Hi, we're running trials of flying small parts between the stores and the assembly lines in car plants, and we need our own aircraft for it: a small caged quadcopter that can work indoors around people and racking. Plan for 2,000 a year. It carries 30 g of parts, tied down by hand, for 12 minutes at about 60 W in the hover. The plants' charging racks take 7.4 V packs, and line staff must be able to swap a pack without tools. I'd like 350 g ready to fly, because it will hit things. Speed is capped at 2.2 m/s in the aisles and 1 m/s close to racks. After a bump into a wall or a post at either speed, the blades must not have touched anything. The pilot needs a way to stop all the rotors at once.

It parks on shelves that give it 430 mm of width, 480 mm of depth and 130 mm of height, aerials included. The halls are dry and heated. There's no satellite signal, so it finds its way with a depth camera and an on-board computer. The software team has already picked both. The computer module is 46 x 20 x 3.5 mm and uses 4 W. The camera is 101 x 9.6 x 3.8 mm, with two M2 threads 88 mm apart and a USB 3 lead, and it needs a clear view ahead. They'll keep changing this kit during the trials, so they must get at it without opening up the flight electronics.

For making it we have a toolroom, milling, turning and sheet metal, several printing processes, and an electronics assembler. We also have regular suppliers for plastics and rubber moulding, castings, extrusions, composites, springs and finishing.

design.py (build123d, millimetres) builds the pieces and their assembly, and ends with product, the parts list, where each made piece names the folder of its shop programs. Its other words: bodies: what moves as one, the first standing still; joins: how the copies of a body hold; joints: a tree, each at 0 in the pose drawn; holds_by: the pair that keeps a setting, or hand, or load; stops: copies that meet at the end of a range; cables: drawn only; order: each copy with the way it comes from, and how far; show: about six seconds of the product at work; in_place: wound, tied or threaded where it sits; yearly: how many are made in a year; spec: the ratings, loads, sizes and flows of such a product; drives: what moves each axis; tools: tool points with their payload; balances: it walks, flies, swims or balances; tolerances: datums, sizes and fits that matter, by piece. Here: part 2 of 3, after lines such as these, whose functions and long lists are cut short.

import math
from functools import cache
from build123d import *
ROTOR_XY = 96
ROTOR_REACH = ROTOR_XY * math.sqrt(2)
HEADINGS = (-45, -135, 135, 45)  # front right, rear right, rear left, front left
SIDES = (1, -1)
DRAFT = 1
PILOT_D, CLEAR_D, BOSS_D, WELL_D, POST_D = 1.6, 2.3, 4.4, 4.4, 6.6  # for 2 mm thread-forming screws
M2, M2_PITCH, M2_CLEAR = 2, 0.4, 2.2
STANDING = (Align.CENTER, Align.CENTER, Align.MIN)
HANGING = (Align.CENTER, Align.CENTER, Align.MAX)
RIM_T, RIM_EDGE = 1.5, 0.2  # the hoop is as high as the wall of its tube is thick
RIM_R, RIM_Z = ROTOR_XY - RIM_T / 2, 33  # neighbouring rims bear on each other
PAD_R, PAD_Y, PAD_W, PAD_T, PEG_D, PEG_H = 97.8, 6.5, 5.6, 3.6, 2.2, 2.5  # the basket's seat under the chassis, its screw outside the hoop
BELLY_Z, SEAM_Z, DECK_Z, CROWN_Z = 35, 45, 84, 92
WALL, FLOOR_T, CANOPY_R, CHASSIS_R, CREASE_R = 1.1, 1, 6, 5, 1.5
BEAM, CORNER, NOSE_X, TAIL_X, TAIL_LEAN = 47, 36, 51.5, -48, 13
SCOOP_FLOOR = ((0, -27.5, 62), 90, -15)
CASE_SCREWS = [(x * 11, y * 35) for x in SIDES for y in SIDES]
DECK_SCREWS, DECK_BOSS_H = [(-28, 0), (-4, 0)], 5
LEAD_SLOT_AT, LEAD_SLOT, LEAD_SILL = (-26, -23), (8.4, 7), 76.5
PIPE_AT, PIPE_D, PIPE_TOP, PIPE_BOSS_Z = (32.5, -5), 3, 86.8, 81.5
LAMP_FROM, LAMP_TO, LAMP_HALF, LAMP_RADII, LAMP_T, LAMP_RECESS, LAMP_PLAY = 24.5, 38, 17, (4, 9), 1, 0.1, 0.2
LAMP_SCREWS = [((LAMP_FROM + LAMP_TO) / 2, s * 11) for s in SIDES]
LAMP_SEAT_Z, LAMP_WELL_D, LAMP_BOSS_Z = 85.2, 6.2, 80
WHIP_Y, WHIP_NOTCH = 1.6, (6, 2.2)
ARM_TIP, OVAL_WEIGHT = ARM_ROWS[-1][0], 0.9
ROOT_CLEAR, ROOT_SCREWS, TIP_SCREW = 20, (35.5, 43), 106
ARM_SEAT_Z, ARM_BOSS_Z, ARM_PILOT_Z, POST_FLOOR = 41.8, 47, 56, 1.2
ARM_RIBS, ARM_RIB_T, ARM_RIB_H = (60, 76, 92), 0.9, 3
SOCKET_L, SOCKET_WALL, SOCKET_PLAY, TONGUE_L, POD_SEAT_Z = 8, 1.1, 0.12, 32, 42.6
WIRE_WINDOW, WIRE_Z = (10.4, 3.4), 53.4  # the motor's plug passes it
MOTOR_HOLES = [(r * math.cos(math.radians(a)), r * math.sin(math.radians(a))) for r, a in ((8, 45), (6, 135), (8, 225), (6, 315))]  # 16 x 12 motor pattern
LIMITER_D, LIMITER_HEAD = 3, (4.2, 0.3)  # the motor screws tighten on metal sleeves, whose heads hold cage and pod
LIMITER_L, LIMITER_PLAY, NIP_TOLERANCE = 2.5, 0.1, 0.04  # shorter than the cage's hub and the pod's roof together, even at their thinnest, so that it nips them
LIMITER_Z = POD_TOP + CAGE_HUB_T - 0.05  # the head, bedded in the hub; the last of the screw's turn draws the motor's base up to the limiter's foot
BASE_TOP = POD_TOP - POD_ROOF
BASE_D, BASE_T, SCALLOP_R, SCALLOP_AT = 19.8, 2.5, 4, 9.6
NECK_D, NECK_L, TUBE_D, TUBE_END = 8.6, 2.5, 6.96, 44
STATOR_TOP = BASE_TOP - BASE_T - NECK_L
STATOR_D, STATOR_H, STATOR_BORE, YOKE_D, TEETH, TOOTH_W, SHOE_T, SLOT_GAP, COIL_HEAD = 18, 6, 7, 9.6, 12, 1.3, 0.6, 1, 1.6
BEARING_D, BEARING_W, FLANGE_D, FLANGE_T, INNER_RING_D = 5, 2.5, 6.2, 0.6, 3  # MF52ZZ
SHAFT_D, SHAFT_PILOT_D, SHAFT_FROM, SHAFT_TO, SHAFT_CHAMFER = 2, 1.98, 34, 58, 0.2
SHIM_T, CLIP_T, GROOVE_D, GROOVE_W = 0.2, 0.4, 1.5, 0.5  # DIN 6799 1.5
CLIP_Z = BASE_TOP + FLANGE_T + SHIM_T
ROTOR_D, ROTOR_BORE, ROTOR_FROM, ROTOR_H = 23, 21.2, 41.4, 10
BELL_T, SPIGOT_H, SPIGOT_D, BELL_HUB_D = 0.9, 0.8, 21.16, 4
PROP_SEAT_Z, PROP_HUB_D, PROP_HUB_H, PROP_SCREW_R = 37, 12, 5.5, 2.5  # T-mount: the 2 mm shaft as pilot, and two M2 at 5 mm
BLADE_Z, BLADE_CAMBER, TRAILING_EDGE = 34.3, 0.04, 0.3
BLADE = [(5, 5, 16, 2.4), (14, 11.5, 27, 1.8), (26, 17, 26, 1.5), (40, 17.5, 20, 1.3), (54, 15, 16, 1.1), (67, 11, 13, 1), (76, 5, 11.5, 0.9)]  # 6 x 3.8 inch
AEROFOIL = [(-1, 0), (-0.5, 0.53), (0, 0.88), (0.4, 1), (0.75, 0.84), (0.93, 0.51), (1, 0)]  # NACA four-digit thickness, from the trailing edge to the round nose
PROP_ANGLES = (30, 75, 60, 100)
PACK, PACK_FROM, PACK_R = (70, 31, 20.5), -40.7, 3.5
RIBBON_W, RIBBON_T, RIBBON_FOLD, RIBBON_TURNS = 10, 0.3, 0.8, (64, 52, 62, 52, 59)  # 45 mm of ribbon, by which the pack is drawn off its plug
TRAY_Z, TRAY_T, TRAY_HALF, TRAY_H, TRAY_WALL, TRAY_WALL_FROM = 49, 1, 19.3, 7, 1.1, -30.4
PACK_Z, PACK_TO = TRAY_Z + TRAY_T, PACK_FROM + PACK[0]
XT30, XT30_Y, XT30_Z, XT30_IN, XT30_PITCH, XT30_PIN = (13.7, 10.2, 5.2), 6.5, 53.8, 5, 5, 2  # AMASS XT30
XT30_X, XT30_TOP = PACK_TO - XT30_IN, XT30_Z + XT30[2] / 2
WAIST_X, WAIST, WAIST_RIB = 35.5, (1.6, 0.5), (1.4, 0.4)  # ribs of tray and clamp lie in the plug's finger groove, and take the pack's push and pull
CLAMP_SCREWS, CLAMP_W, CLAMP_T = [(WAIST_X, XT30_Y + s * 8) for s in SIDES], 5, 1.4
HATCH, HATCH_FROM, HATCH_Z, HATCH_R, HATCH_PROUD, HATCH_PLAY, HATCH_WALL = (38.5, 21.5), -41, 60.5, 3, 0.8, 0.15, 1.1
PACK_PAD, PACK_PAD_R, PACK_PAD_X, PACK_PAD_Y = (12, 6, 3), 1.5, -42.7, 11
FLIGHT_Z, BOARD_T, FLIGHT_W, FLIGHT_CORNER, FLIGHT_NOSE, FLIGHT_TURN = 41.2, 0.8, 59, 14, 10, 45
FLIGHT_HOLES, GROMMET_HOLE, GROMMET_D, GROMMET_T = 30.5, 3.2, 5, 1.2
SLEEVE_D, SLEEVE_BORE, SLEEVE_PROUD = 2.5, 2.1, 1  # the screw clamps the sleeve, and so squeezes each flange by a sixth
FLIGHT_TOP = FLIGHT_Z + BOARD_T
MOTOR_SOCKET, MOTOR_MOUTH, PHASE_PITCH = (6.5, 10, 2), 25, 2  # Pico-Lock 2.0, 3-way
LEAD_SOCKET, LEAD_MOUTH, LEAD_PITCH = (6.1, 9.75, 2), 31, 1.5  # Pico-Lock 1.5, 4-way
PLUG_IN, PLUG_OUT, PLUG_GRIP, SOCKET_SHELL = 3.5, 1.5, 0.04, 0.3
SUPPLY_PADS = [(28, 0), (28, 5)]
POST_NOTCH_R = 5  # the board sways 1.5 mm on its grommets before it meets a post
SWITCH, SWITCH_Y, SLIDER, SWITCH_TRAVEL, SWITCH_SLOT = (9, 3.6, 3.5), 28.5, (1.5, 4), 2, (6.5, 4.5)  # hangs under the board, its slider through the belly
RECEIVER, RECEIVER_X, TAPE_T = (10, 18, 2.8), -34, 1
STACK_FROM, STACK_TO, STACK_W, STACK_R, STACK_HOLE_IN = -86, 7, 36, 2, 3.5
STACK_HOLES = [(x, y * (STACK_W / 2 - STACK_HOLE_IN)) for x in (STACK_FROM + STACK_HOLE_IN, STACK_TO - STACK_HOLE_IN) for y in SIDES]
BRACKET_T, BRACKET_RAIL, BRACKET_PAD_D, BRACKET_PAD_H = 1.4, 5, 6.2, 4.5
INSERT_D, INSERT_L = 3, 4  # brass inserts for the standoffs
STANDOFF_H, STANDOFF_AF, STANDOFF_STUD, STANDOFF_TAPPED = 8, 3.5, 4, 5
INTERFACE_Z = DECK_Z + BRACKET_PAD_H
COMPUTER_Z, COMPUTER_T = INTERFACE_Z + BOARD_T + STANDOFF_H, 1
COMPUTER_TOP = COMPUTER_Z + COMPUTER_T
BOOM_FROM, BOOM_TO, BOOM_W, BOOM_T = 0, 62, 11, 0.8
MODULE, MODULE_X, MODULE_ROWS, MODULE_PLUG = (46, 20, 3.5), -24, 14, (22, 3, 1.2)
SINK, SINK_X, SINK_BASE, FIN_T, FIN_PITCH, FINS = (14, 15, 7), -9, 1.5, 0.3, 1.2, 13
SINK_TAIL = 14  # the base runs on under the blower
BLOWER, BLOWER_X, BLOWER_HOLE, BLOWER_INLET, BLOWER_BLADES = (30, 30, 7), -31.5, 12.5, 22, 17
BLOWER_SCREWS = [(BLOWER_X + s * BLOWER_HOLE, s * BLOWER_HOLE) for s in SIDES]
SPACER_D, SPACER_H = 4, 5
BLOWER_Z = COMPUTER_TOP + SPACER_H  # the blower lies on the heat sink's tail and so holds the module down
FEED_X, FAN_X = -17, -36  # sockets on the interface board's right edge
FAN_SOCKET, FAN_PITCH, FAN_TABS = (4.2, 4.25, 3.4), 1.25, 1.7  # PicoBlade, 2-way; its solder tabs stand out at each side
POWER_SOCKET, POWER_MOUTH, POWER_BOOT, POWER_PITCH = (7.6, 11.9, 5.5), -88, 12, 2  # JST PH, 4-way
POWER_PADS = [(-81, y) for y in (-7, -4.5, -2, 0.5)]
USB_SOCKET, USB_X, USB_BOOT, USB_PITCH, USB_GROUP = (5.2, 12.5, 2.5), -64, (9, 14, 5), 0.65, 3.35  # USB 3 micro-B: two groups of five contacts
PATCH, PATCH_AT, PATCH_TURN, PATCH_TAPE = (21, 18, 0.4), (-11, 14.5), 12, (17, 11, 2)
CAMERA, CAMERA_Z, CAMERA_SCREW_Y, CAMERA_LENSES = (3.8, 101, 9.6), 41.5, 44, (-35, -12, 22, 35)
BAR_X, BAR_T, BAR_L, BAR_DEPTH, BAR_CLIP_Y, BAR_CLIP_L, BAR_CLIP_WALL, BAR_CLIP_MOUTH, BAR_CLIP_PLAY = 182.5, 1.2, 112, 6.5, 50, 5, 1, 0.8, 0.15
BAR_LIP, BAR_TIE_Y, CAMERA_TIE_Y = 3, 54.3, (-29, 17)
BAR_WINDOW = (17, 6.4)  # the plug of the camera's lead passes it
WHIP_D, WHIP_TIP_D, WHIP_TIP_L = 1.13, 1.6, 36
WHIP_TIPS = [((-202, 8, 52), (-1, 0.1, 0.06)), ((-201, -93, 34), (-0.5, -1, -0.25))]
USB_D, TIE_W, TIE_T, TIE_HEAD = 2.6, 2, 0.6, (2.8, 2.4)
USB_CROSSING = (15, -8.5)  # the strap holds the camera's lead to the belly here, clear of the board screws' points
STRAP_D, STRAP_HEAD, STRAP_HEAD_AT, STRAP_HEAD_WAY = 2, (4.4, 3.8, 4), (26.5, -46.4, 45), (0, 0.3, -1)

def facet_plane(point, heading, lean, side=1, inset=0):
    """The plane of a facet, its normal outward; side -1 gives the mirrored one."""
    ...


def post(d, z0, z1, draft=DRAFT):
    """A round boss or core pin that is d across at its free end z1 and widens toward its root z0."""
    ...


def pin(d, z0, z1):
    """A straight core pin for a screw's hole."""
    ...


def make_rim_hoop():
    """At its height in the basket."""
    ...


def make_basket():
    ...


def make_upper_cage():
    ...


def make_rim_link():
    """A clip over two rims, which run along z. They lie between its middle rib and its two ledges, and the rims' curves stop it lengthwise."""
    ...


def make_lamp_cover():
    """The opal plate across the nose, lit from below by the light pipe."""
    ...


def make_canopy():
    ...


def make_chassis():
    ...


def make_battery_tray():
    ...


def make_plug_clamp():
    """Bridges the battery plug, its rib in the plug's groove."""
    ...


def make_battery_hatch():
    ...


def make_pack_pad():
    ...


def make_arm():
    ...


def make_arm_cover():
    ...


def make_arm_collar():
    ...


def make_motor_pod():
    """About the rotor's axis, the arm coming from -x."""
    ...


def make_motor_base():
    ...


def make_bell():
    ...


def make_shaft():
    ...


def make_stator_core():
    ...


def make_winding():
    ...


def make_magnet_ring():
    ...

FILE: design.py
def make_outer_ring():
    """Of a flanged bearing: the flange stands on z = 0, the body hangs below."""
    with BuildPart() as ring:
        Cylinder(FLANGE_D / 2, FLANGE_T, align=STANDING)
        Cylinder(BEARING_D / 2, BEARING_W - FLANGE_T, align=HANGING)
        Hole(INNER_RING_D / 2 + 0.05)
        with Locations((0, 0, FLANGE_T), (0, 0, FLANGE_T - BEARING_W)):
            Cylinder(BEARING_D / 2 - 0.4, 0.3, mode=Mode.SUBTRACT)
    return ring.part


def tube(outer, inner, height, z=0):
    with BuildPart() as ring:
        with BuildSketch(Plane.XY.offset(z)):
            Circle(outer / 2)
            Circle(inner / 2, mode=Mode.SUBTRACT)
        extrude(amount=height)
    return ring.part


def make_inner_ring():
    return tube(INNER_RING_D, SHAFT_D, BEARING_W, FLANGE_T - BEARING_W)


def make_shim():
    return tube(INNER_RING_D, SHAFT_D + 0.05, SHIM_T)


def make_clip():
    with BuildPart() as clip:
        with BuildSketch():
            Circle(2)
            Circle(GROOVE_D / 2, mode=Mode.SUBTRACT)
            Polygon((0, -0.6), (2, -0.9), (2, 0.9), (0, 0.6), align=None, mode=Mode.SUBTRACT)
        extrude(amount=CLIP_T)
    return clip.part


def blade_point(row, spin, along, above=0):
    """A point of a blade's section: along runs from -1 at the trailing edge to 1 at the leading edge, above is measured from the camber line."""
    r, chord, angle, _ = row
    u, v, a = along * chord / 2, BLADE_CAMBER * chord * (0.5 - along ** 2), math.radians(angle)
    return Vector(r, spin * (u * math.cos(a) - v * math.sin(a)), BLADE_Z + u * math.sin(a) + v * math.cos(a) + above)


def blade_section(row, spin):
    back, face = ([blade_point(row, spin, along, s * (part * row[3] + TRAILING_EDGE * (1 - part) * (1 - along) / 2) / 2) for along, part in AEROFOIL] for s in SIDES)
    curves = [Edge.make_spline(points, tangents=[points[1] - points[0], Vector(0, 0, -s * (points[1] - points[0]).length)]) for s, points in zip(SIDES, (back, face))]
    return Face(Wire([*curves, Edge.make_line(face[0], back[0])]))


def propeller(spin):
    with BuildPart() as blade:
        loft([blade_section(row, spin) for row in BLADE])
    with BuildPart() as prop:
        with BuildSketch(Plane.XY.offset(BLADE_Z)):
            Circle(PROP_HUB_D / 2 + 0.2)
        waist = prop.pending_faces[0]
        extrude(amount=PROP_SEAT_Z - BLADE_Z, taper=2 * DRAFT)
        extrude(waist, amount=PROP_SEAT_Z - PROP_HUB_H - BLADE_Z, taper=2 * DRAFT)
        with PolarLocations(0, 2):
            add(blade.part)
        with Locations((0, 0, PROP_SEAT_Z)):
            Hole(SHAFT_D / 2)
            with PolarLocations(PROP_SCREW_R, 2, 90):
                Hole(M2_CLEAR / 2)
    return prop.part


def make_left_propeller():
    """Turns anticlockwise, seen from above."""
    return propeller(1)


def make_right_propeller():
    return propeller(-1)


# ---- Boards and what carries them

def make_flight_board():
    with BuildPart() as board:
        with BuildSketch() as outline:
            Rectangle(FLIGHT_W, FLIGHT_W)
            corners = outline.vertices().sort_by(Axis((0, 0, 0), (1, -1, 0)))
            chamfer(corners[:-1], FLIGHT_CORNER)
            chamfer(outline.vertices().sort_by_distance(corners[-1])[0], FLIGHT_NOSE)  # longer, for the lamp
            with GridLocations(FLIGHT_HOLES, FLIGHT_HOLES, 2, 2):
                Circle(GROMMET_HOLE / 2, mode=Mode.SUBTRACT)
            with Locations(*[Vector(x, y).rotate(Axis.Z, -FLIGHT_TURN) for x, y in CASE_SCREWS]):
                Circle(POST_NOTCH_R, mode=Mode.SUBTRACT)
        extrude(amount=BOARD_T)
    return board.part


def stack_board(thickness):
    with BuildPart() as board:
        with BuildSketch():
            with Locations(((STACK_FROM + STACK_TO) / 2, 0)):
                RectangleRounded(STACK_TO - STACK_FROM, STACK_W, STACK_R)
            with Locations(*STACK_HOLES):
                Circle(M2_CLEAR / 2, mode=Mode.SUBTRACT)
        extrude(amount=thickness)
    return board.part


def make_interface_board():
    return stack_board(BOARD_T)


def make_computer_board():
    return stack_board(COMPUTER_T)


def make_boom_board():
    with BuildPart() as board:
        with BuildSketch() as outline:
            with Locations(((BOOM_FROM + STACK_TO) / 2, 0)):
                Rectangle(STACK_TO - BOOM_FROM, STACK_W)
            with Locations(((BOOM_FROM + BOOM_TO) / 2, 0)):
                Rectangle(BOOM_TO - BOOM_FROM, BOOM_W)
            fillet(outline.vertices(), STACK_R)
            with Locations(*STACK_HOLES[2:]):
                Circle(M2_CLEAR / 2, mode=Mode.SUBTRACT)
        extrude(amount=BOOM_T)
    return board.part


def make_stack_bracket():
    (rear, y), (front, _) = STACK_HOLES[0], STACK_HOLES[2]
    with BuildPart() as bracket:
        with BuildSketch():
            with Locations(((rear + front) / 2, y), ((rear + front) / 2, -y)):
                SlotCenterToCenter(front - rear, BRACKET_RAIL)
            with Locations((rear + 14, 0), *DECK_SCREWS):
                Rectangle(BRACKET_RAIL + 1, 2 * y)
            with Locations(*DECK_SCREWS):
                Circle(CLEAR_D / 2, mode=Mode.SUBTRACT)
        extrude(amount=BRACKET_T)
        with BuildSketch():
            with Locations(((rear + front) / 2, y), ((rear + front) / 2, -y)):
                Rectangle(front - rear, 1.3)
        extrude(amount=BRACKET_PAD_H - 0.4, taper=DRAFT)
        with Locations(*STACK_HOLES):
            add(post(BRACKET_PAD_D, 0, BRACKET_PAD_H))
            add(pin(INSERT_D, 0, BRACKET_PAD_H), mode=Mode.SUBTRACT)
    return bracket.part


def make_heat_sink():
    with BuildPart() as sink:
        with Locations((-SINK_TAIL / 2, 0)):
            Box(SINK[0] + SINK_TAIL, SINK[1], SINK_BASE, align=STANDING)
        with GridLocations(1, FIN_PITCH, 1, FINS):
            Box(SINK[0], FIN_T, SINK[2], align=STANDING)
    return sink.part


def rim_place(rotor, angle):
    """On a rim, at an angle from the product's x: z runs along the rod, y is up and x outward."""
    h, a = math.radians(HEADINGS[rotor]), math.radians(angle)
    out = Vector(math.cos(a), math.sin(a))
    return Plane(Vector(math.cos(h), math.sin(h)) * ROTOR_REACH + out * RIM_R + Vector(0, 0, RIM_Z), x_dir=out, z_dir=out.cross(Vector(0, 0, 1))).location


def make_camera_bar():
    low, high = CAMERA_Z - CAMERA[2] / 2, CAMERA_Z + CAMERA[2] / 2
    clip_angle, half = math.degrees(math.asin((ROTOR_XY - BAR_CLIP_Y) / RIM_R)), RIM_T / 2 + BAR_CLIP_WALL
    with BuildPart() as clip:
        with BuildSketch():
            Polygon((-half, -2.4), (half, -2.4), (half, low - RIM_Z + 0.5), (-half, low - RIM_Z + 0.5), align=None)
            SlotCenterPoint((0, 1.2), (0, 2.4), 0.8, mode=Mode.SUBTRACT)
            Rectangle(RIM_T + BAR_CLIP_PLAY, RIM_T + BAR_CLIP_PLAY, mode=Mode.SUBTRACT)
            Polygon((-BAR_CLIP_MOUTH / 2, 0), (-BAR_CLIP_MOUTH / 2, -1.2), (-1.2, -2.5), (1.2, -2.5), (BAR_CLIP_MOUTH / 2, -1.2), (BAR_CLIP_MOUTH / 2, 0), align=None, mode=Mode.SUBTRACT)
        extrude(amount=BAR_CLIP_L / 2, both=True)
    with BuildPart() as bar:
        with BuildSketch(Plane.XZ):
            Polygon((BAR_X, low), (BAR_X, high), (BAR_X - BAR_LIP, high), (BAR_X - BAR_LIP, high - BAR_T), (BAR_X - BAR_T, high - BAR_T), (BAR_X - BAR_T, low + BAR_T),
                    (BAR_X - BAR_DEPTH, low + BAR_T), (BAR_X - BAR_DEPTH, low), align=None)
        extrude(amount=BAR_L / 2, both=True)
        with Locations(rim_place(0, clip_angle), rim_place(3, -clip_angle)):
            add(clip.part)
        with BuildSketch(Plane.YZ.offset(BAR_X)):
            with Locations((0, CAMERA_Z)):
                RectangleRounded(*BAR_WINDOW, 1)
                with GridLocations(2 * CAMERA_SCREW_Y, 1, 2, 1):
                    Circle(M2_CLEAR / 2 + 0.1)
        extrude(amount=-BAR_T, mode=Mode.SUBTRACT)
    return bar.part


# ---- Bought pieces

def block(size, radius):
    with BuildPart() as plain:
        with BuildSketch():
            RectangleRounded(size[0], size[1], radius)
        extrude(amount=size[2])
    return plain.part


def make_battery():
    with BuildPart() as pack:
        with BuildSketch(Plane.YZ.offset(PACK_FROM)):
            with Locations((0, PACK_Z + PACK[2] / 2)):
                RectangleRounded(PACK[1], PACK[2], PACK_R)
        extrude(amount=PACK[0])
        chamfer(pack.faces().sort_by(Axis.X)[-1].edges(), 0.6)
        with Locations((XT30_X, XT30_Y, XT30_Z)):
            add(xt30_body(), mode=Mode.SUBTRACT)
    return pack.part


def make_pull_ribbon():
    """Fast to the pack's end, and folded behind the hatch."""
    with BuildPart() as ribbon:
        with BuildSketch(Plane.XZ):
            with BuildLine():
                Polyline(*[(PACK_FROM - RIBBON_T / 2 - k * RIBBON_FOLD, z) for k in range(len(RIBBON_TURNS) - 1) for z in RIBBON_TURNS[k:k + 2]])
                offset(amount=RIBBON_T / 2)
            make_face()
        extrude(amount=RIBBON_W / 2, both=True)
    return ribbon.part


def xt30_body():
    with BuildPart() as body:
        with BuildSketch(Plane.YZ) as outline:
            Rectangle(*XT30[1:])
            chamfer(outline.vertices().group_by(Axis.X)[0], 1.4)  # the key
        extrude(amount=XT30[0])
    return body.part


def make_battery_plug():
    with BuildPart() as plug:
        add(xt30_body())
        with BuildSketch(Plane.YZ.offset(WAIST_X - XT30_X)):
            Rectangle(*XT30[1:])
            Rectangle(*[size - 2 * WAIST[1] for size in XT30[1:]], mode=Mode.SUBTRACT)
        extrude(amount=WAIST[0] / 2, both=True, mode=Mode.SUBTRACT)
        with Locations(*[(0, s * XT30_PITCH / 2) for s in SIDES]):
            add(make_plug_pin(), mode=Mode.SUBTRACT)
    return plug.part


def make_plug_pin():
    with BuildPart() as contact:
        with BuildSketch(Plane.YZ):
            Circle(XT30_PIN / 2)
        extrude(amount=XT30[0] + 1)
    return contact.part


def plug_nose(size, tight=0):
    """The part of a plug that is inside its socket, with the key along its bottom."""
    width, height = size[1] - 4 * SOCKET_SHELL - tight, size[2] - 2 * SOCKET_SHELL
    with BuildPart() as nose:
        with BuildSketch(Plane.YZ) as outline:
            with Locations((0, size[2] / 2)):
                Rectangle(width, height)
            chamfer(outline.vertices().group_by(Axis.Y)[0], height / 3)
        extrude(amount=-min(PLUG_IN, size[0] - 1))
    return nose.part


def make_socket(size):
    """Stands on its board, its mouth at x = 0 facing +x."""
    with BuildPart() as socket:
        Box(*size, align=(Align.MAX, Align.CENTER, Align.MIN))
        add(plug_nose(size, PLUG_GRIP), mode=Mode.SUBTRACT)
    return socket.part


def make_plug(size, grip=PLUG_OUT, narrower=1, thinner=0.2):
    with BuildPart() as plug:
        add(plug_nose(size))
        with BuildSketch(Plane.YZ):
            with Locations((0, size[2] / 2)):
                RectangleRounded(size[1] - narrower, size[2] - thinner, (size[2] - thinner) / 5)
        extrude(amount=grip)
    return plug.part


def make_power_switch():
    """Hangs from z = 0."""
    with BuildPart() as switch:
        Box(*SWITCH, align=HANGING)
        with Locations((0, 0, -SWITCH[2])):
            Box(SLIDER[0] + SWITCH_TRAVEL, SLIDER[0] + 0.1, SLIDER[0], align=STANDING, mode=Mode.SUBTRACT)
    return switch.part


def make_switch_slider():
    with BuildPart() as slider:
        with Locations((0, 0, SLIDER[0] - SWITCH[2])):
            Box(SLIDER[0], SLIDER[0], sum(SLIDER), align=HANGING)
        chamfer(slider.edges().group_by(Axis.Z)[0], 0.2)
    return slider.part


def make_limiter():
    """Its head stands on z = 0."""
    with BuildPart() as limiter:
        Cylinder(LIMITER_HEAD[0] / 2, LIMITER_HEAD[1], align=STANDING)
        Cylinder(LIMITER_D / 2, LIMITER_L, align=HANGING)
        Hole(M2_CLEAR / 2)
    return limiter.part


def make_grommet():
    with BuildPart() as grommet:
        Cylinder(GROMMET_D / 2, GROMMET_T, align=HANGING)
        Cylinder(GROMMET_HOLE / 2, BOARD_T, align=STANDING)
        with Locations((0, 0, BOARD_T)):
            Cylinder(GROMMET_D / 2, GROMMET_T, align=STANDING)
        Hole(SLEEVE_D / 2)
    return grommet.part


def make_sleeve():
    return tube(SLEEVE_D, SLEEVE_BORE, BOARD_T + 2 * SLEEVE_PROUD, -SLEEVE_PROUD)


def make_receiver():
    with BuildPart() as receiver:
        Box(RECEIVER[0], RECEIVER[1], 0.8, align=STANDING)
        Box(RECEIVER[0] - 1, RECEIVER[1] - 1, RECEIVER[2], align=STANDING)
    return receiver.part


def make_light_pipe():
    with BuildPart() as pipe:
        with Locations((0, 0, FLIGHT_TOP + 1.6)):
            Cylinder(PIPE_D / 2, PIPE_TOP - FLIGHT_TOP - 1.6, align=STANDING)
        fillet(pipe.edges().sort_by(Axis.Z)[-1], 0.8)
    return pipe.part


def make_standoff():
    with BuildPart() as standoff:
        with BuildSketch():
            RegularPolygon(STANDOFF_AF / 2, 6, major_radius=False)
        extrude(amount=STANDOFF_H)
        Cylinder(M2 / 2, STANDOFF_STUD, align=HANGING)
        with Locations((0, 0, STANDOFF_H)):
            Hole(M2 / 2, STANDOFF_TAPPED)
    return standoff.part


def make_module():
    with BuildPart() as module:
        with GridLocations(1, MODULE_ROWS, 1, 2):  # its two board-to-board connectors
            Box(*MODULE_PLUG, align=STANDING)
        with Locations((0, 0, MODULE_PLUG[2])):
            Box(MODULE[0], MODULE[1], 0.8, align=STANDING)
            Box(MODULE[0] - 2, MODULE[1] - 2, MODULE[2] - MODULE_PLUG[2], align=STANDING)
    return module.part


def make_blower():
    """The scroll case; it draws from above and blows toward +x."""
    with BuildPart() as case:
        with BuildSketch():
            RectangleRounded(BLOWER[0], BLOWER[1], 2.5)
        extrude(amount=BLOWER[2])
        with BuildSketch(Plane.XY.offset(0.8)):
            Circle(BLOWER[0] / 2 - 1.4)
            with Locations((BLOWER[0] / 2, 0)):
                Rectangle(BLOWER[0], SINK[1] + 2)
        extrude(amount=BLOWER[2] - 1.6, mode=Mode.SUBTRACT)
        with Locations((0, 0, BLOWER[2])):
            Hole(BLOWER_INLET / 2, 1)
            with Locations((BLOWER_HOLE, BLOWER_HOLE), (-BLOWER_HOLE, -BLOWER_HOLE)):
                Hole(M2_CLEAR / 2)
    return case.part


def make_impeller():
    with BuildPart() as impeller:
        with Locations((0, 0, 0.8)):
            Cylinder(2, 0.4, align=STANDING)
        with Locations((0, 0, 1.2)):
            Cylinder(BLOWER_INLET / 2 + 1, 0.5, align=STANDING)
            Cylinder(7, BLOWER[2] - 1.6, align=STANDING)
            with PolarLocations(BLOWER_INLET / 2 - 0.8, BLOWER_BLADES):
                Box(3.2, 0.4, BLOWER[2] - 2.4, rotation=(0, 0, 30), align=STANDING)
    return impeller.part


def make_camera():
    """Its back at x = 0, looking toward +x."""
    with BuildPart() as camera:
        with BuildSketch(Plane.YZ):
            RectangleRounded(CAMERA[1], CAMERA[2], 1)
        extrude(amount=CAMERA[0])
        with BuildSketch(Plane.YZ.offset(CAMERA[0])):
            with Locations(*[(y, 0) for y in CAMERA_LENSES]):
                Circle(3.2)
        extrude(amount=1)
        with BuildSketch(Plane.YZ.offset(CAMERA[0] + 1)):
            with Locations(*[(y, 0) for y in CAMERA_LENSES]):
                Circle(2)
        extrude(amount=-0.6, mode=Mode.SUBTRACT)
        with BuildSketch(Plane.YZ):
            with GridLocations(2 * CAMERA_SCREW_Y, 1, 2, 1):
                Circle(M2 / 2)
        extrude(amount=CAMERA[0], mode=Mode.SUBTRACT)
    return camera.part


def make_whip_tip():
    with BuildPart() as tip:
        Cylinder(WHIP_TIP_D / 2, WHIP_TIP_L, align=STANDING)
        fillet(tip.edges().sort_by(Axis.Z)[-1], 0.5)
    return tip.part


def make_tie(lead):
    """A cable tie round a rim, which runs along z, and a lead that lies on top of it."""
    width = max(RIM_T, lead) + 0.04
    with BuildPart() as tie:
        with BuildSketch():
            with Locations((0, RIM_T / 2 + lead + TIE_T + 1)):
                Rectangle(*TIE_HEAD)
            for grow, mode in ((TIE_T, Mode.ADD), (0.02, Mode.SUBTRACT)):
                RectangleRounded(RIM_T + 2 * grow, RIM_T + 2 * grow, RIM_EDGE + grow, mode=mode)
                with Locations((0, (RIM_T + lead) / 2)):
                    Circle(width / 2 + grow, mode=mode)
        extrude(amount=TIE_W / 2, both=True)
    return tie.part


def tie_round(corners):
    """A cable tie drawn round an outline in the xz plane, its head on top of the camera bar."""
    with BuildSketch() as bundle:
        Polygon(*corners, align=None)
    with BuildPart() as tie:
        with BuildSketch(Plane.XZ):
            offset(bundle.sketch, amount=TIE_T)
            with Locations((BAR_X - BAR_LIP / 2, CAMERA_Z + CAMERA[2] / 2 + TIE_T + 1)):
                Rectangle(*TIE_HEAD)
            add(bundle.sketch, mode=Mode.SUBTRACT)
        extrude(amount=TIE_W / 2, both=True)
    return tie.part


def make_bar_tie():
    """A cable tie round an end of the camera bar and the rim that crosses under it."""
    low, high, under = CAMERA_Z - CAMERA[2] / 2, CAMERA_Z + CAMERA[2] / 2, RIM_Z - RIM_T / 2
    rim = ROTOR_XY + math.sqrt(RIM_R ** 2 - (ROTOR_XY - BAR_TIE_Y) ** 2)
    return tie_round([(rim - RIM_T, under), (rim + RIM_T, under), (rim + RIM_T, RIM_Z + 1), (BAR_X, high), (BAR_X - BAR_LIP, high), (BAR_X - BAR_DEPTH, low + BAR_T), (BAR_X - BAR_DEPTH, low)])


def make_camera_tie():
    """A cable tie round the camera and its bar."""
    low, high, front = CAMERA_Z - CAMERA[2] / 2, CAMERA_Z + CAMERA[2] / 2, BAR_X + CAMERA[0]
    return tie_round([(front, low), (front, high), (BAR_X - BAR_LIP, high), (BAR_X - BAR_DEPTH, low + BAR_T), (BAR_X - BAR_DEPTH, low)])


def make_strap_head():
    """The ratchet of the long cable tie, which runs through it along z."""
    with BuildPart() as head:
        with BuildSketch():
            RectangleRounded(*STRAP_HEAD[:2], 0.8)
            Circle(STRAP_D / 2, mode=Mode.SUBTRACT)
        extrude(amount=STRAP_HEAD[2] / 2, both=True)
    return head.part


def make_tapping_screw(length):
    with BuildPart() as screw:
        with BuildSketch(Plane.XZ):
            Polygon((0, -length), (0.2, -length), (1, 1.6 - length), (1, 0), (1.9, 0), (1.9, 0.96), (1.3, 1.66), (0, 1.66), align=None)
        revolve(axis=Axis.Z)
        with Locations((0, 0, 1.66)), PolarLocations(0, 2, 0, 180):
            Box(2, 0.45, 1, align=HANGING, mode=Mode.SUBTRACT)
    return screw.part


def make_cap_screw(length):
    with BuildPart() as screw:
        with BuildSketch(Plane.XZ):
            Polygon((0, -length), (0.75, -length), (1, 0.25 - length), (1, 0), (1.9, 0), (1.9, 1.8), (1.75, 2), (0, 2), align=None)
        revolve(axis=Axis.Z)
        with BuildSketch(Plane.XY.offset(2)):
            RegularPolygon(0.75, 6, major_radius=False)
        extrude(amount=-1.1, mode=Mode.SUBTRACT)
    return screw.part


# ---- Where the pieces stand

LIMBS = [Rot(0, 0, heading) for heading in HEADINGS]
ROTORS = [limb * Pos(ROTOR_REACH, 0, 0) for limb in LIMBS]
PROPS = [rotor * Rot(0, 0, angle) for rotor, angle in zip(ROTORS, PROP_ANGLES)]
UPWARD = Rot(180, 0, 0)
BEARINGS = [rotor * at for rotor in ROTORS for at in (Pos(0, 0, BASE_TOP), Pos(0, 0, TUBE_END) * UPWARD)]
GROMMETS = [Rot(0, 0, 90 * k) * Pos(FLIGHT_HOLES / math.sqrt(2), 0, FLIGHT_Z) for k in range(4)]
MOTOR_PLUGS = [limb * Pos(MOTOR_MOUTH, 0, FLIGHT_TOP) for limb in LIMBS]
RADIO_PLUG = Rot(0, 0, 180) * Pos(LEAD_MOUTH, 0, FLIGHT_TOP)
STACK_PLUG = Rot(0, 0, -90) * Pos(LEAD_MOUTH, 0, FLIGHT_TOP)
FEED_PLUG = Pos(FEED_X, 0.5 - STACK_W / 2, INTERFACE_Z + BOARD_T) * Rot(0, 0, -90)

FAN_PLUG = Pos(FAN_X, 0.5 - STACK_W / 2, INTERFACE_Z + BOARD_T) * Rot(0, 0, -90)
POWER_PLUG = Pos(POWER_MOUTH, 0, COMPUTER_TOP) * Rot(0, 0, 180)
USB_PLUG = Pos(USB_X, -STACK_W / 2, COMPUTER_Z) * Rot(0, 0, -90) * UPWARD
SCOOP_FACE = Plane(SCOOP_FLOOR[0], x_dir=(1, 0, 0), z_dir=-facet_plane(*SCOOP_FLOOR).z_dir).location * Pos(*PATCH_AT)
PATCH_PLACE = SCOOP_FACE * Pos(0, 0, PATCH_TAPE[2]) * Rot(0, 0, PATCH_TURN)
LINKS = [Rot(0, 0, 90 * k) * Pos(ROTOR_XY, 0, RIM_Z) * Rot(0, 0, 90) * Rot(90, 0, 0) for k in range(4)]
WHIP_TIES = [rim_place(2, -101), rim_place(1, 101), rim_place(1, 135)]
LEAD_TIES = [rim_place(0, 101), rim_place(3, -79), rim_place(3, -58)]


if __name__ == "__main__":
    basket, cage, link, arm, cover, collar, pod = make_basket(), make_upper_cage(), make_rim_link(), make_arm(), make_arm_cover(), make_arm_collar(), make_motor_pod()
    base, core, winding, bell, magnets, shaft = make_motor_base(), make_stator_core(), make_winding(), make_bell(), make_magnet_ring(), make_shaft()
    outer_ring, inner_ring, shim, clip, left, right = make_outer_ring(), make_inner_ring(), make_shim(), make_clip(), make_left_propeller(), make_right_propeller()
    long_screw, screw, short_screw = make_tapping_screw(12), make_tapping_screw(8), make_tapping_screw(6)
    motor_screw, prop_screw, camera_screw, blower_screw = make_cap_screw(5), make_cap_screw(8), make_cap_screw(4), make_cap_screw(10)
    motor_socket, motor_plug, lead_socket, lead_plug = make_socket(MOTOR_SOCKET), make_plug(MOTOR_SOCKET), make_socket(LEAD_SOCKET), make_plug(LEAD_SOCKET)
    grommet, sleeve, standoff, spacer = make_grommet(), make_sleeve(), make_standoff(), tube(SPACER_D, M2, SPACER_H)
    limiter, insert, pack_pad = make_limiter(), tube(INSERT_D, M2, INSERT_L, -INSERT_L), make_pack_pad()
    whip_tip, whip_tie, lead_tie, bar_tie, camera_tie = make_whip_tip(), make_tie(WHIP_D), make_tie(USB_D), make_bar_tie(), make_camera_tie()
    assembly = Compound(children=[
        Location() * make_chassis(),  # Chassis-1
        Location() * make_canopy(),  # Canopy-1
        Location() * make_battery_tray(),  # Battery tray-1
        Location() * make_battery_hatch(),  # Battery hatch-1
        *[Plane.YZ.location * Pos(s * PACK_PAD_Y, HATCH_Z - 1, PACK_PAD_X) * Rot(0, 0, 90) * pack_pad for s in SIDES],  # Pack pad
        Location() * make_battery(),  # Battery-1
        Location() * make_pull_ribbon(),  # Pull ribbon-1
        Pos(XT30_X, XT30_Y, XT30_Z) * make_battery_plug(),  # Battery plug-1
        *[Pos(XT30_X, XT30_Y + s * XT30_PITCH / 2, XT30_Z) * make_plug_pin() for s in SIDES],  # Plug pin
        Location() * make_plug_clamp(),  # Plug clamp-1
        *[Pos(x, y, XT30_TOP + CLAMP_T) * short_screw for x, y in CLAMP_SCREWS],  # Clamp screw
        *[Pos(x, y, TRAY_Z - POST_FLOOR) * UPWARD * screw for x, y in CASE_SCREWS],  # Case screw
        Pos(*PIPE_AT) * make_light_pipe(),  # Light pipe-1
        Location() * make_lamp_cover(),  # Lamp cover-1
        *[Pos(x, y, LAMP_SEAT_Z + LAMP_T) * short_screw for x, y in LAMP_SCREWS],  # Lamp screw
        *[at * arm for at in LIMBS],  # Arm
        *[at * cover for at in LIMBS],  # Arm cover
        *[at * collar for at in LIMBS],  # Arm collar
        *[at * Pos(r, 0, z) * UPWARD * long_screw for at in LIMBS for r, z in (*[(r, ARM_SEAT_Z - POST_FLOOR) for r in ROOT_SCREWS], (TIP_SCREW, POD_SEAT_Z))],  # Arm screw
        *[at * pod for at in ROTORS],  # Motor pod
        *[at * cage for at in ROTORS],  # Upper cage
        *[at * basket for at in ROTORS],  # Basket
        *[at * make_rim_hoop() for at in ROTORS],  # Rim hoop
        *[at * Pos(-PAD_R, PAD_Y, BELLY_Z - PAD_T) * UPWARD * screw for at in ROTORS],  # Basket screw
        *[at * link for at in LINKS],  # Rim link
        *[at * base for at in ROTORS],  # Motor base
        *[at * core for at in ROTORS],  # Stator core
        *[at * winding for at in ROTORS],  # Stator winding
        *[at * Pos(x, y, LIMITER_Z) * limiter for at in ROTORS for x, y in MOTOR_HOLES],  # Limiter
        *[at * Pos(x, y, LIMITER_Z + LIMITER_HEAD[1]) * motor_screw for at in ROTORS for x, y in MOTOR_HOLES],  # Motor screw
        *[at * outer_ring for at in BEARINGS],  # Bearing outer ring
        *[at * inner_ring for at in BEARINGS],  # Bearing inner ring
        *[at * Pos(0, 0, FLANGE_T) * shim for at in BEARINGS],  # Shim
        *[at * shaft for at in PROPS],  # Shaft
        *[at * Pos(0, 0, CLIP_Z) * clip for at in ROTORS],  # Shaft clip
        *[at * bell for at in PROPS],  # Bell
        *[at * magnets for at in PROPS],  # Magnet ring
        *[at * left for at in PROPS[0::2]],  # Left propeller
        *[at * right for at in PROPS[1::2]],  # Right propeller
        *[at * Pos(0, s * PROP_SCREW_R, PROP_SEAT_Z - PROP_HUB_H) * UPWARD * prop_screw for at in PROPS for s in SIDES],  # Propeller screw
        Pos(0, 0, FLIGHT_Z) * Rot(0, 0, FLIGHT_TURN) * make_flight_board(),  # Flight board-1
        Pos(0, SWITCH_Y, FLIGHT_Z) * make_power_switch(),  # Power switch-1
        Pos(SWITCH_TRAVEL / 2, SWITCH_Y, FLIGHT_Z) * make_switch_slider(),  # Switch slider-1
        *[at * grommet for at in GROMMETS],  # Grommet
        *[at * sleeve for at in GROMMETS],  # Grommet sleeve
        *[at * Pos(0, 0, BOARD_T + SLEEVE_PROUD) * screw for at in GROMMETS],  # Board screw
        *[at * motor_socket for at in MOTOR_PLUGS],  # Motor socket
        *[at * motor_plug for at in MOTOR_PLUGS],  # Motor plug
        *[at * lead_socket for at in (RADIO_PLUG, STACK_PLUG, FEED_PLUG)],  # Lead socket
        *[at * lead_plug for at in (RADIO_PLUG, STACK_PLUG, FEED_PLUG)],  # Lead plug
        Pos(RECEIVER_X, 0, BELLY_Z + FLOOR_T) * block((RECEIVER[0] - 1, RECEIVER[1] - 2, TAPE_T), 1),  # Receiver tape-1
        Pos(RECEIVER_X, 0, BELLY_Z + FLOOR_T + TAPE_T) * make_receiver(),  # Receiver-1
        Pos(0, 0, DECK_Z) * make_stack_bracket(),  # Stack bracket-1
        *[Pos(x, y, INTERFACE_Z) * insert for x, y in STACK_HOLES],  # Bracket insert
        *[Pos(x, y, DECK_Z + BRACKET_T) * short_screw for x, y in DECK_SCREWS],  # Bracket screw
        Pos(0, 0, INTERFACE_Z) * make_interface_board(),  # Interface board-1
        *[Pos(x, y, INTERFACE_Z + BOARD_T) * standoff for x, y in STACK_HOLES],  # Standoff
        Pos(0, 0, COMPUTER_Z) * make_computer_board(),  # Computer board-1
        Pos(0, 0, COMPUTER_TOP) * make_boom_board(),  # Boom board-1
        *[Pos(x, y, COMPUTER_TOP + BOOM_T * (x > BOOM_FROM)) * motor_screw for x, y in STACK_HOLES],  # Stack screw
        Pos(MODULE_X, 0, COMPUTER_TOP) * make_module(),  # Computer module-1
        Pos(SINK_X, 0, COMPUTER_TOP + MODULE[2]) * make_heat_sink(),  # Heat sink-1
        *[Pos(x, y, COMPUTER_TOP) * spacer for x, y in BLOWER_SCREWS],  # Blower spacer
        Pos(BLOWER_X, 0, BLOWER_Z) * make_blower(),  # Blower case-1
        Pos(BLOWER_X, 0, BLOWER_Z) * make_impeller(),  # Blower impeller-1
        *[Pos(x, y, BLOWER_Z + BLOWER[2]) * blower_screw for x, y in BLOWER_SCREWS],  # Blower screw
        FAN_PLUG * make_socket(FAN_SOCKET),  # Blower socket-1
        FAN_PLUG * make_plug(FAN_SOCKET, narrower=0),  # Blower plug-1
        POWER_PLUG * make_socket(POWER_SOCKET),  # Power socket-1
        POWER_PLUG * make_plug(POWER_SOCKET, POWER_BOOT, 2),  # Power plug-1
        USB_PLUG * make_socket(USB_SOCKET),  # USB socket-1
        USB_PLUG * make_plug(USB_SOCKET, USB_BOOT[0], USB_SOCKET[1] - USB_BOOT[1], USB_SOCKET[2] - USB_BOOT[2]),  # USB plug-1
        SCOOP_FACE * Pos(0, -2) * block(PATCH_TAPE, 1),  # Antenna tape-1
        PATCH_PLACE * block(PATCH, 0.5),  # Flat antenna-1
        Location() * make_camera_bar(),  # Camera bar-1
        Pos(BAR_X, 0, CAMERA_Z) * make_camera(),  # Depth camera-1
        *[Pos(BAR_X - BAR_T, s * CAMERA_SCREW_Y, CAMERA_Z) * Rot(0, -90, 0) * camera_screw for s in SIDES],  # Camera screw
        *[Plane(at, z_dir=way).location * whip_tip for at, way in WHIP_TIPS],  # Whip tip
        *[at * whip_tie for at in WHIP_TIES],  # Whip tie
        *[at * lead_tie for at in LEAD_TIES],  # Lead tie
        *[Pos(0, -s * BAR_TIE_Y) * bar_tie for s in SIDES],  # Bar tie
        *[Pos(0, y) * camera_tie for y in CAMERA_TIE_Y],  # Camera tie
        Plane(STRAP_HEAD_AT, z_dir=STRAP_HEAD_WAY).location * make_strap_head(),  # Strap head-1
    ])


# ---- The product

def made(folder, material, finish):
    return {"folder": folder, "material": material, "finish": finish}


def bought(name, material, finish, grams, **more):
    return {"bought": name, "material": material, "finish": finish, "grams": grams, **more}


def tapped(x, y, z0, z1):
    return {"male": False, "d": M2, "pitch": M2_PITCH, "from": [x, y, z0], "to": [x, y, z1]}


def named(piece, first, count=1):
    return [f"{piece}-{first + k}" for k in range(count)]


def put(copies, way, travel):
    return {"put": [copies] if isinstance(copies, str) else copies, "from": list(way), "travel": travel}


def spot(place, *point):
    return [round(v, 2) for v in (place * Pos(*point)).position]


def way(place, *direction):
    return [round(v, 3) for v in (place * Pos(*direction)).position - place.position]


def lead(d, finish, *points):
    """A cable through points, each with its direction, all on the airframe."""
    return {"d": d, "finish": finish, "through": [["airframe", [round(v, 2) for v in at], list(to)] for at, to in points]}


def on(place, point, direction):
    return spot(place, *point), way(place, *direction)


PALE, BLACK = "#dcd4cd plastic", "#1b1b1d plastic"
UP, DOWN, FORE, AFT, LEFT, RIGHT = (0, 0, 1), (0, 0, -1), (1, 0, 0), (-1, 0, 0), (0, 1, 0), (0, -1, 0)
ROTOR_NAMES = ("front right rotor", "rear right rotor", "rear left rotor", "front left rotor")
PROP_NAMES = ("Left propeller-1", "Right propeller-1", "Left propeller-2", "Right propeller-2")
MOTOR_NAME = "brushless outrunner motor 1806, 1800 rpm/V, 7.4 V, 5 A, balanced, T-mount, with three leads"
BATTERY_NAME = "lithium-polymer battery 2S 7.4 V 1800 mAh 20C in a hard case, with pull ribbon, 20 A fuse, protection, thermistor and XT30 socket"
SWITCH_NAME = "slide switch with detent, surface-mounted, 12 V 0.3 A"
BLOWER_NAME, XT30_NAME, GROMMET_NAME = "blower fan 30x30x7, 5 V 0.5 W", "plug XT30, 15 A, 30 A peak", "damping grommet M2 with sleeve, for a 3.2 mm hole"


def phase_wires(limb):
    """Three 24 AWG wires from the plug on the flight board, through arm and pod, to the winding."""
    wires = []
    for colour, k, side, z in (("red", -1, -3.6, 46.6), ("yellow", 0, 3.6, 47.8), ("black", 1, 3.7, 46.5)):
        points = [((MOTOR_MOUTH + PLUG_OUT, k * PHASE_PITCH, FLIGHT_TOP + 1), FORE), ((ROOT_SCREWS[0] + 1, side, z), FORE), ((ARM_RIBS[0], side, z + 2.4), FORE),
                  ((TIP_SCREW + 1, side, z + 4.4), FORE), ((ARM_TIP - 1, 1.4 * k, WIRE_Z), FORE), ((ROTOR_REACH - 7, 1.6 * k, STATOR_TOP + COIL_HEAD + 0.5), (1, 0, -0.35))]
        wires.append(lead(1.2, f"{colour} rubber", *[on(limb, *point) for point in points]))
    return wires


def battery_leads():
    """Two 18 AWG leads, each in a half turn from its pin down to the flight board."""
    leads = []
    for colour, s, (x, y) in zip(("black", "red"), (-1, 1), SUPPLY_PADS):
        start, across = Vector(XT30_X + XT30[0] + 1, XT30_Y + s * XT30_PITCH / 2, XT30_Z), Vector(0, -6.4, FLIGHT_TOP + 1 - XT30_Z)
        turn = Edge.make_tangent_arc(start, FORE, start + across)
        leads.append(lead(2, f"{colour} rubber", *[(turn @ (k / 6), [round(v, 2) for v in turn % (k / 6)]) for k in range(7)], ((x, y, FLIGHT_TOP + 1), (-1, 0.3, 0))))
    return leads


def stack_leads():
    """Battery power and the serial link, from the flight board through the canopy's slot to the interface board."""
    (x, y), wires = LEAD_SLOT_AT, []
    for k, colour in zip((-1.5, -0.5, 0.5, 1.5), ("#d8641c", "black", "yellow", "#27348b")):
        d = k * LEAD_PITCH
        wires.append(lead(1.1, f"{colour} rubber", ((d, -LEAD_MOUTH - PLUG_OUT, FLIGHT_TOP + 1), RIGHT), ((d, -38, 48), UP), ((d, -33, 54.5), (0, 1, 0.3)),
                          ((d - 6, -23, 60 + 0.5 * k), (-0.7, 0.4, 0.6)), ((x + d, y + 2.4, 74), (0, 0.1, 1)), ((x + d + 0.3, y + 1, 81.5), (0.1, -0.5, 1)),
                          ((x + d + 4.9, -25.3 + 0.6 * k, 88.3), (1, 0.2, 0.7)), on(FEED_PLUG, (PLUG_OUT, d, 1), AFT)))
    return wires


def power_loop():
    """5 V and the serial link, from the interface board round the tail to the computer board."""
    return [lead(1.2, f"{colour} rubber", ((x, y, INTERFACE_Z + BOARD_T + 0.6), AFT), ((x - 17.4, y - 4.8, 89.6 - 0.2 * k), (-1, 0.4, -0.1)), ((-108.9 - 0.5 * k, 1.5 * k - 1.6, 95.7), (0.2, 0.4, 1)),
                 on(POWER_PLUG, (POWER_BOOT, -k * POWER_PITCH, POWER_SOCKET[2] / 2), AFT)) for k, colour, (x, y) in zip((-1.5, -0.5, 0.5, 1.5), ("#e0485a", "white", "white", "black"), POWER_PADS)]


def blower_leads():
    x, y, z = BLOWER_X - 11, -BLOWER[1] / 2, BLOWER_Z + 4
    return [lead(0.8, f"{colour} rubber", ((x + s * 0.6, y, z), RIGHT), ((x + s * 0.6 - 1, -20.5, 101), (-0.1, -0.2, -1)), ((x + 1.5 + s * 0.6, -24.5, 93.5), (0.7, -0.3, -1)),
                 on(FAN_PLUG, (PLUG_OUT, s * 0.6, FAN_SOCKET[2] / 2), AFT)) for s, colour in zip(SIDES, ("#e0485a", "black"))]


def receiver_leads():
    """3.3 V, ground and the serial link, from the flight board to the receiver under it."""
    return [lead(0.8, f"{colour} rubber", on(RADIO_PLUG, (PLUG_OUT, k * LEAD_PITCH, 1), FORE), ((-41.9 - 0.9 * k, 6.4, 44.2), (-0.3, 1, 0.4)), ((-38.2 - 0.9 * k, 17.6 + 0.9 * k, 41.9), (0.9, -0.1, -1)),
                 ((RECEIVER_X + 1.5 + k * LEAD_PITCH, RECEIVER[1] / 2 - 0.5, 38.6), RIGHT)) for k, colour in zip((-1.5, -0.5, 0.5, 1.5), ("red", "black", "white", "yellow"))]


def through_tie(place, d, sense):
    return on(place, (0, (RIM_T + d) / 2, 0), (0, 0, sense))


def whips():
    tail = RECEIVER_X - RECEIVER[0] / 2 + 0.5
    start = [[((tail, s * WHIP_Y, 39.4), (-1, 0, 0.5)), ((TAIL_X, s * WHIP_Y, SEAM_Z - 1.1), (-1, 0, 0.2)), ((-78, s * 0.8, 38.5), (-1, 0, -0.1)), ((-ROTOR_XY, s * 0.9, 37.6), AFT)] for s in SIDES]
    ends = [(tuple(Vector(at) + Vector(to).normalized() * 3), to) for at, to in WHIP_TIPS]
    return [lead(WHIP_D, "black rubber", *start[0], through_tie(WHIP_TIES[0], WHIP_D, 1), ((-133, 2.5, 38.5), (-1, 0, 0.3)), ((-172, 4.5, 50.5), (-1, 0.1, 0.15)), ends[0]),
            lead(WHIP_D, "black rubber", *start[1], through_tie(WHIP_TIES[1], WHIP_D, -1), ((-134.3, -3.6, 34.5), (-0.92, -0.38, 0)), through_tie(WHIP_TIES[2], WHIP_D, -1),
                 ((-188.4, -57.7, 34.5), (-0.45, -0.9, 0)), ends[1])]


def camera_lead():
    under = BELLY_Z - USB_D / 2 - 0.3
    return lead(USB_D, "black rubber", ((USB_X, -STACK_W / 2 - USB_BOOT[0] / 2, COMPUTER_Z - (USB_SOCKET[2] + USB_BOOT[2]) / 2), DOWN), ((-57, -26, 81), (1, -0.4, -0.7)),
                ((-35, -37.5, 66), (1, -0.6, -0.7)), ((-20.5, -47.5, 47), (0.35, -0.05, -1)), ((-15, -33, under), (0.35, 1, -0.1)), ((*USB_CROSSING, under), (1, 0.4, 0)), ((42, 0, under), FORE),
                ((62, 0, 36.5), (1, 0, 0.05)), through_tie(LEAD_TIES[0], USB_D, 1), ((ROTOR_XY, 0, 38.4), FORE), through_tie(LEAD_TIES[1], USB_D, -1),
                ((133, 2.6, 37), (1, 0.35, 0)), through_tie(LEAD_TIES[2], USB_D, -1), ((167, 12, 38.6), (0.8, -1, 0.3)), ((BAR_X, 0, CAMERA_Z), FORE))


def strap():
    """The long cable tie that steadies the stack: over the interface board and round the body."""
    right = [((-1, -16, INTERFACE_Z + BOARD_T + 1.2), RIGHT), ((3, -25.5, 84), (0.5, -0.6, -0.8)), ((16.5, -39.2, 62.5), (0.55, -0.5, -0.85)), (STRAP_HEAD_AT, STRAP_HEAD_WAY),
             ((17, -33, 33.8), (-0.3, 1, -0.15))]
    left = [((x, -y, z), (-dx, dy, -dz)) for (x, y, z), (dx, dy, dz) in right]
    return lead(STRAP_D, "black plastic", *right, ((*USB_CROSSING, 31), LEFT), *left[::-1], right[0])


def motor_parts(n):
    """The copies that make up one motor: those that stand, and those that turn."""
    pair = 2 * n - 1, 2
    return ([f"Motor base-{n}", f"Stator core-{n}", f"Stator winding-{n}", *named("Bearing outer ring", *pair)],
            [f"Bell-{n}", f"Magnet ring-{n}", f"Shaft-{n}", f"Shaft clip-{n}", *named("Bearing inner ring", *pair), *named("Shim", *pair)])


def limb_steps(n):
    """Motor, pod, upper cage and arm of one corner are built aside. The motor's plug goes through the pod's window, and its wires are laid in the open arm cover."""
    back = way(LIMBS[n - 1], -1, 0, 0)
    return {"group": f"limb {n}", "steps": [
        {"put": [f"Motor pod-{n}"]}, put(sum(motor_parts(n), []), DOWN, 25),
        put(f"Upper cage-{n}", UP, 45), put(named("Limiter", 4 * n - 3, 4), UP, 15), put(named("Motor screw", 4 * n - 3, 4), UP, 20),
        put(f"Arm cover-{n}", back, 35), {"put": [f"Arm-{n}"], "path": [[(SOCKET_L + 1) * v for v in back], [0, 0, 5], [100 * v for v in back]]},
        put(f"Arm screw-{3 * n}", DOWN, 20), put(f"Arm collar-{n}", back, 25)]}


LIMB_NUMBERS = (1, 2, 3, 4)
product = {
    "name": "Caged indoor quadcopter",
    "yearly": 2000,
    "pieces": {
        "Chassis": made("chassis", "PA6-GF30", BLACK),
        "Canopy": made("canopy", "PC-ABS", PALE),
        "Lamp cover": made("lamp_cover", "PC", "#f4f2f4 plastic"),
        "Battery tray": made("battery_tray", "PC-ABS", BLACK),
        "Battery hatch": made("battery_hatch", "PC-ABS", "#c8501e plastic"),
        "Plug clamp": made("plug_clamp", "PC-ABS", BLACK),
        "Pack pad": made("pack_pad", "foam", "black foam"),
        "Arm": made("arm", "PA6-GF30", PALE),
        "Arm cover": made("arm_cover", "PA6-GF30", PALE),
        "Arm collar": made("arm_collar", "TPE", "#4a4444 plastic"),
        "Motor pod": made("motor_pod", "PA6-GF30", BLACK),
        "Upper cage": made("upper_cage", "PA6-GF30", BLACK),
        "Basket": made("basket", "PA6-GF30", BLACK),
        "Rim hoop": made("rim_hoop", "filament-wound GRP", BLACK),
        "Rim link": made("rim_link", "PA6", BLACK),
        "Flight board": made("flight_board", "FR4", "#1d5c32 plastic"),
        "Interface board": made("interface_board", "FR4", "#1d5c32 plastic"),
        "Computer board": made("computer_board", "FR4", "#1d5c32 plastic"),
        "Boom board": made("boom_board", "FR4", "#dfe9ec plastic"),
        "Stack bracket": made("stack_bracket", "PA6-GF30", BLACK),
        "Camera bar": made("camera_bar", "PA12", BLACK),
        "Heat sink": made("heat_sink", "aluminium 6063-T6", "#c99a2e anodised aluminium"),
        "Motor base": bought(MOTOR_NAME, "aluminium", "black anodised aluminium", 1.8, threads=[tapped(x, y, BASE_TOP, BASE_TOP - BASE_T) for x, y in MOTOR_HOLES]),
        "Stator core": bought(MOTOR_NAME, "steel", "#55595a paint", 4.6),
        "Stator winding": bought(MOTOR_NAME, "copper", "copper", 3),
        "Bell": bought(MOTOR_NAME, "aluminium", "black anodised aluminium", 2.2, threads=[tapped(0, s * PROP_SCREW_R, PROP_SEAT_Z, ROTOR_FROM + SPIGOT_H) for s in SIDES]),
        "Magnet ring": bought(MOTOR_NAME, "steel", "blackened steel", 6),
        "Shaft": bought(MOTOR_NAME, "stainless steel", "stainless steel", 0.58),
        "Bearing outer ring": bought(MOTOR_NAME, "steel", "steel", 0.17),
        "Bearing inner ring": bought(MOTOR_NAME, "steel", "steel", 0.07),
        "Shim": bought(MOTOR_NAME, "steel", "steel", 0.006),
        "Shaft clip": bought(MOTOR_NAME, "steel", "blackened steel", 0.025),
        "Left propeller": bought("propeller 6 x 3.8, anticlockwise, balanced, T-mount", "PA6-GF30", BLACK, 3.2),
        "Right propeller": bought("propeller 6 x 3.8, clockwise, balanced, T-mount", "PA6-GF30", BLACK, 3.2),
        "Limiter": bought("headed compression limiter for M2, 3 x 2.5 +0/-0.05", "aluminium", "aluminium", 0.03),
        "Battery": bought(BATTERY_NAME, "plastic", "#3a3d42 plastic", 95),
        "Pull ribbon": bought(BATTERY_NAME, "fabric", "black fabric", 0.1),
        "Power switch": bought(SWITCH_NAME, "plastic", "stainless steel", 0.3),
        "Switch slider": bought(SWITCH_NAME, "plastic", BLACK, 0.02),
        "Battery plug": bought(XT30_NAME, "plastic", "#e6b818 plastic", 0.4),
        "Plug pin": bought(XT30_NAME, "brass", "brass", 0.3),
        "Light pipe": bought("light pipe 3 x 43", "PC", "clear", 0.4),
        "Grommet": bought(GROMMET_NAME, "silicone", "#3566b0 rubber", 0.05),
        "Grommet sleeve": bought(GROMMET_NAME, "stainless steel", "stainless steel", 0.035),
        "Motor socket": bought("board socket Pico-Lock 2.0, 3-way, 6.5 A", "plastic", BLACK, 0.15),
        "Motor plug": bought("keyed plug Pico-Lock 2.0, 3-way, 6.5 A", "plastic", BLACK, 0.1),
        "Lead socket": bought("board socket Pico-Lock 1.5, 4-way, 3 A", "plastic", "white plastic", 0.15),
        "Lead plug": bought("keyed plug Pico-Lock 1.5, 4-way, 3 A", "plastic", "white plastic", 0.1),
        "Blower socket": bought("board socket PicoBlade, 2-way, 1 A", "plastic", "white plastic", 0.1),
        "Blower plug": bought("keyed plug PicoBlade, 2-way, 1 A", "plastic", "white plastic", 0.05),
        "Power socket": bought("board socket JST PH, 4-way, 2 A", "plastic", "white plastic", 0.4),
        "Power plug": bought("keyed plug JST PH, 4-way, 2 A, with boot", "plastic", "#303238 plastic", 0.5),
        "USB socket": bought("board socket USB 3 micro-B", "steel", "stainless steel", 0.4),
        "USB plug": bought("plug USB 3 micro-B, its lead angled down", "plastic", "#8a8c92 plastic", 1.3),
        "Receiver": bought("radio receiver 2.4 GHz with two antennas, 3.3 V 0.2 W", "FR4", "#22324a plastic", 1.2),
        "Receiver tape": bought("adhesive foam tape 9 x 16 x 1", "foam", "grey foam", 0.03),
        # A whip's tip is the end of its coaxial lead, which carries it
        "Whip tip": bought("whip antenna 2.4 GHz, sleeved end of a 1.13 mm coaxial cable", "plastic", "#f0d23c plastic", 0.1),
        "Flat antenna": bought("flat adhesive antenna 2.4/5 GHz, 21 x 18", "plastic", BLACK, 0.4),
        "Antenna tape": bought("adhesive foam tape 17 x 11 x 2", "foam", "white foam", 0.06),
        "Computer module": bought("computer module 46 x 20 with WLAN, 5 V 4 W", "FR4", "stainless steel", 5),
        "Blower case": bought(BLOWER_NAME, "plastic", "#26272b plastic", 2.6),
        "Blower impeller": bought(BLOWER_NAME, "plastic", "#8e929c plastic", 2),
        "Blower spacer": bought("solder-on spacer M2 x 5, tinned", "brass", "steel", 0.35, threads=[tapped(0, 0, SPACER_H, 0)]),
        "Bracket insert": {"bought": "INSERT M2x4"},
        "Standoff": bought("hexagon standoff M2 x 8, male and female", "aluminium", "black anodised aluminium", 0.25,
                           threads=[tapped(0, 0, STANDOFF_H, STANDOFF_H - STANDOFF_TAPPED), {"male": True, "d": M2, "pitch": M2_PITCH, "from": [0, 0, 0], "to": [0, 0, -STANDOFF_STUD]}]),
        "Depth camera": bought("stereo depth camera module 101 x 9.6 x 3.8 with its USB 3 lead, 5 V 1.5 W", "aluminium", "aluminium", 8,
                               threads=[{"male": False, "d": M2, "pitch": M2_PITCH, "from": [0, s * CAMERA_SCREW_Y, 0], "to": [CAMERA[0], s * CAMERA_SCREW_Y, 0]} for s in SIDES]),
        "Whip tie": bought("cable tie 2 x 70", "PA6", BLACK, 0.04),
        "Lead tie": bought("cable tie 2 x 70 for the camera lead", "PA6", BLACK, 0.05),
        "Bar tie": bought("cable tie 2 x 100", "PA6", BLACK, 0.06),
        "Camera tie": bought("cable tie 2 x 100 for the camera", "PA6", BLACK, 0.06),
        "Strap head": bought("head of the cable tie 2.5 x 300", "PA6", BLACK, 0.06),
        "Arm screw": {"bought": "TAPPING 2x12"},
        "Case screw": {"bought": "TAPPING 2x8"},
        "Basket screw": {"bought": "TAPPING 2x8"},
        "Board screw": {"bought": "TAPPING 2x8"},
        "Bracket screw": {"bought": "TAPPING 2x6"},
        "Clamp screw": {"bought": "TAPPING 2x6"},
        "Lamp screw": {"bought": "TAPPING 2x6", "finish": "blackened steel"},
        # These five go into metal and have a locking patch on the thread
        "Motor screw": {"bought": "ISO4762 M2x5"},
        "Stack screw": {"bought": "ISO4762 M2x5"},
        "Propeller screw": {"bought": "ISO4762 M2x8"},
        "Camera screw": {"bought": "ISO4762 M2x4"},
        "Blower screw": {"bought": "ISO4762 M2x10"},
    },
    "bodies": {"airframe": ["Chassis-1"], "power switch": ["Switch slider-1"],
               **{name: [*motor_parts(n)[1], prop, *named("Propeller screw", 2 * n - 1, 2)] for n, name, prop in zip(LIMB_NUMBERS, ROTOR_NAMES, PROP_NAMES)}},
    "joins": [
        *[join for n in LIMB_NUMBERS for join in (
            [f"Arm collar-{n}", f"Arm-{n}", "press"], [f"Basket-{n}", f"Upper cage-{n}", "snap"], [f"Basket-{n}", f"Rim hoop-{n}", "overmould"],
            # Every plug is pushed home by hand and held by its latch or its contacts
            [f"Motor socket-{n}", "Flight board-1", "solder"], [f"Motor plug-{n}", f"Motor socket-{n}", "press"])],
        *[[f"Rim link-{k}", f"Rim hoop-{n}", "snap"] for k, pair in enumerate(((1, 4), (4, 3), (3, 2), (2, 1)), 1) for n in pair],
        *[[f"Lead socket-{n}", board, "solder"] for n, board in enumerate(("Flight board-1", "Flight board-1", "Interface board-1"), 1)],
        *[[f"Lead plug-{n}", f"Lead socket-{n}", "press"] for n in (1, 2, 3)],
        *[[f"{kind} plug-1", f"{kind} socket-1", "press"] for kind in ("Blower", "Power", "USB")],
        ["Blower socket-1", "Interface board-1", "solder"],
        # The module plugs onto two connectors, and these are what is soldered
        *[[copy, "Computer board-1", "solder"] for copy in ("Power socket-1", "USB socket-1", "Computer module-1", "Boom board-1", *named("Blower spacer", 1, 2))],
        ["Heat sink-1", "Computer module-1", "glue"], ["Light pipe-1", "Canopy-1", "glue"], ["Power switch-1", "Flight board-1", "solder"],
        *[[insert, "Stack bracket-1", "press"] for insert in named("Bracket insert", 1, 4)],
        ["Pull ribbon-1", "Battery-1", "glue"], ["Battery hatch-1", "Canopy-1", "snap"], *[[pad, "Battery hatch-1", "glue"] for pad in named("Pack pad", 1, 2)],
        ["Receiver tape-1", "Chassis-1", "glue"], ["Receiver-1", "Receiver tape-1", "glue"],
        ["Antenna tape-1", "Canopy-1", "glue"], ["Flat antenna-1", "Antenna tape-1", "glue"],
        ["Camera bar-1", "Rim hoop-1", "snap"], ["Camera bar-1", "Rim hoop-4", "snap"],
        *[[f"Whip tie-{k}", f"Rim hoop-{n}", "tie"] for k, n in enumerate((3, 2, 2), 1)],
        *[[f"Lead tie-{k}", f"Rim hoop-{n}", "tie"] for k, n in enumerate((1, 4, 4), 1)],
        *[[f"Bar tie-{k}", copy, "tie"] for k, n in enumerate((1, 4), 1) for copy in (f"Rim hoop-{n}", "Camera bar-1")],
        *[[tie, "Camera bar-1", "tie"] for tie in named("Camera tie", 1, 2)],
    ],
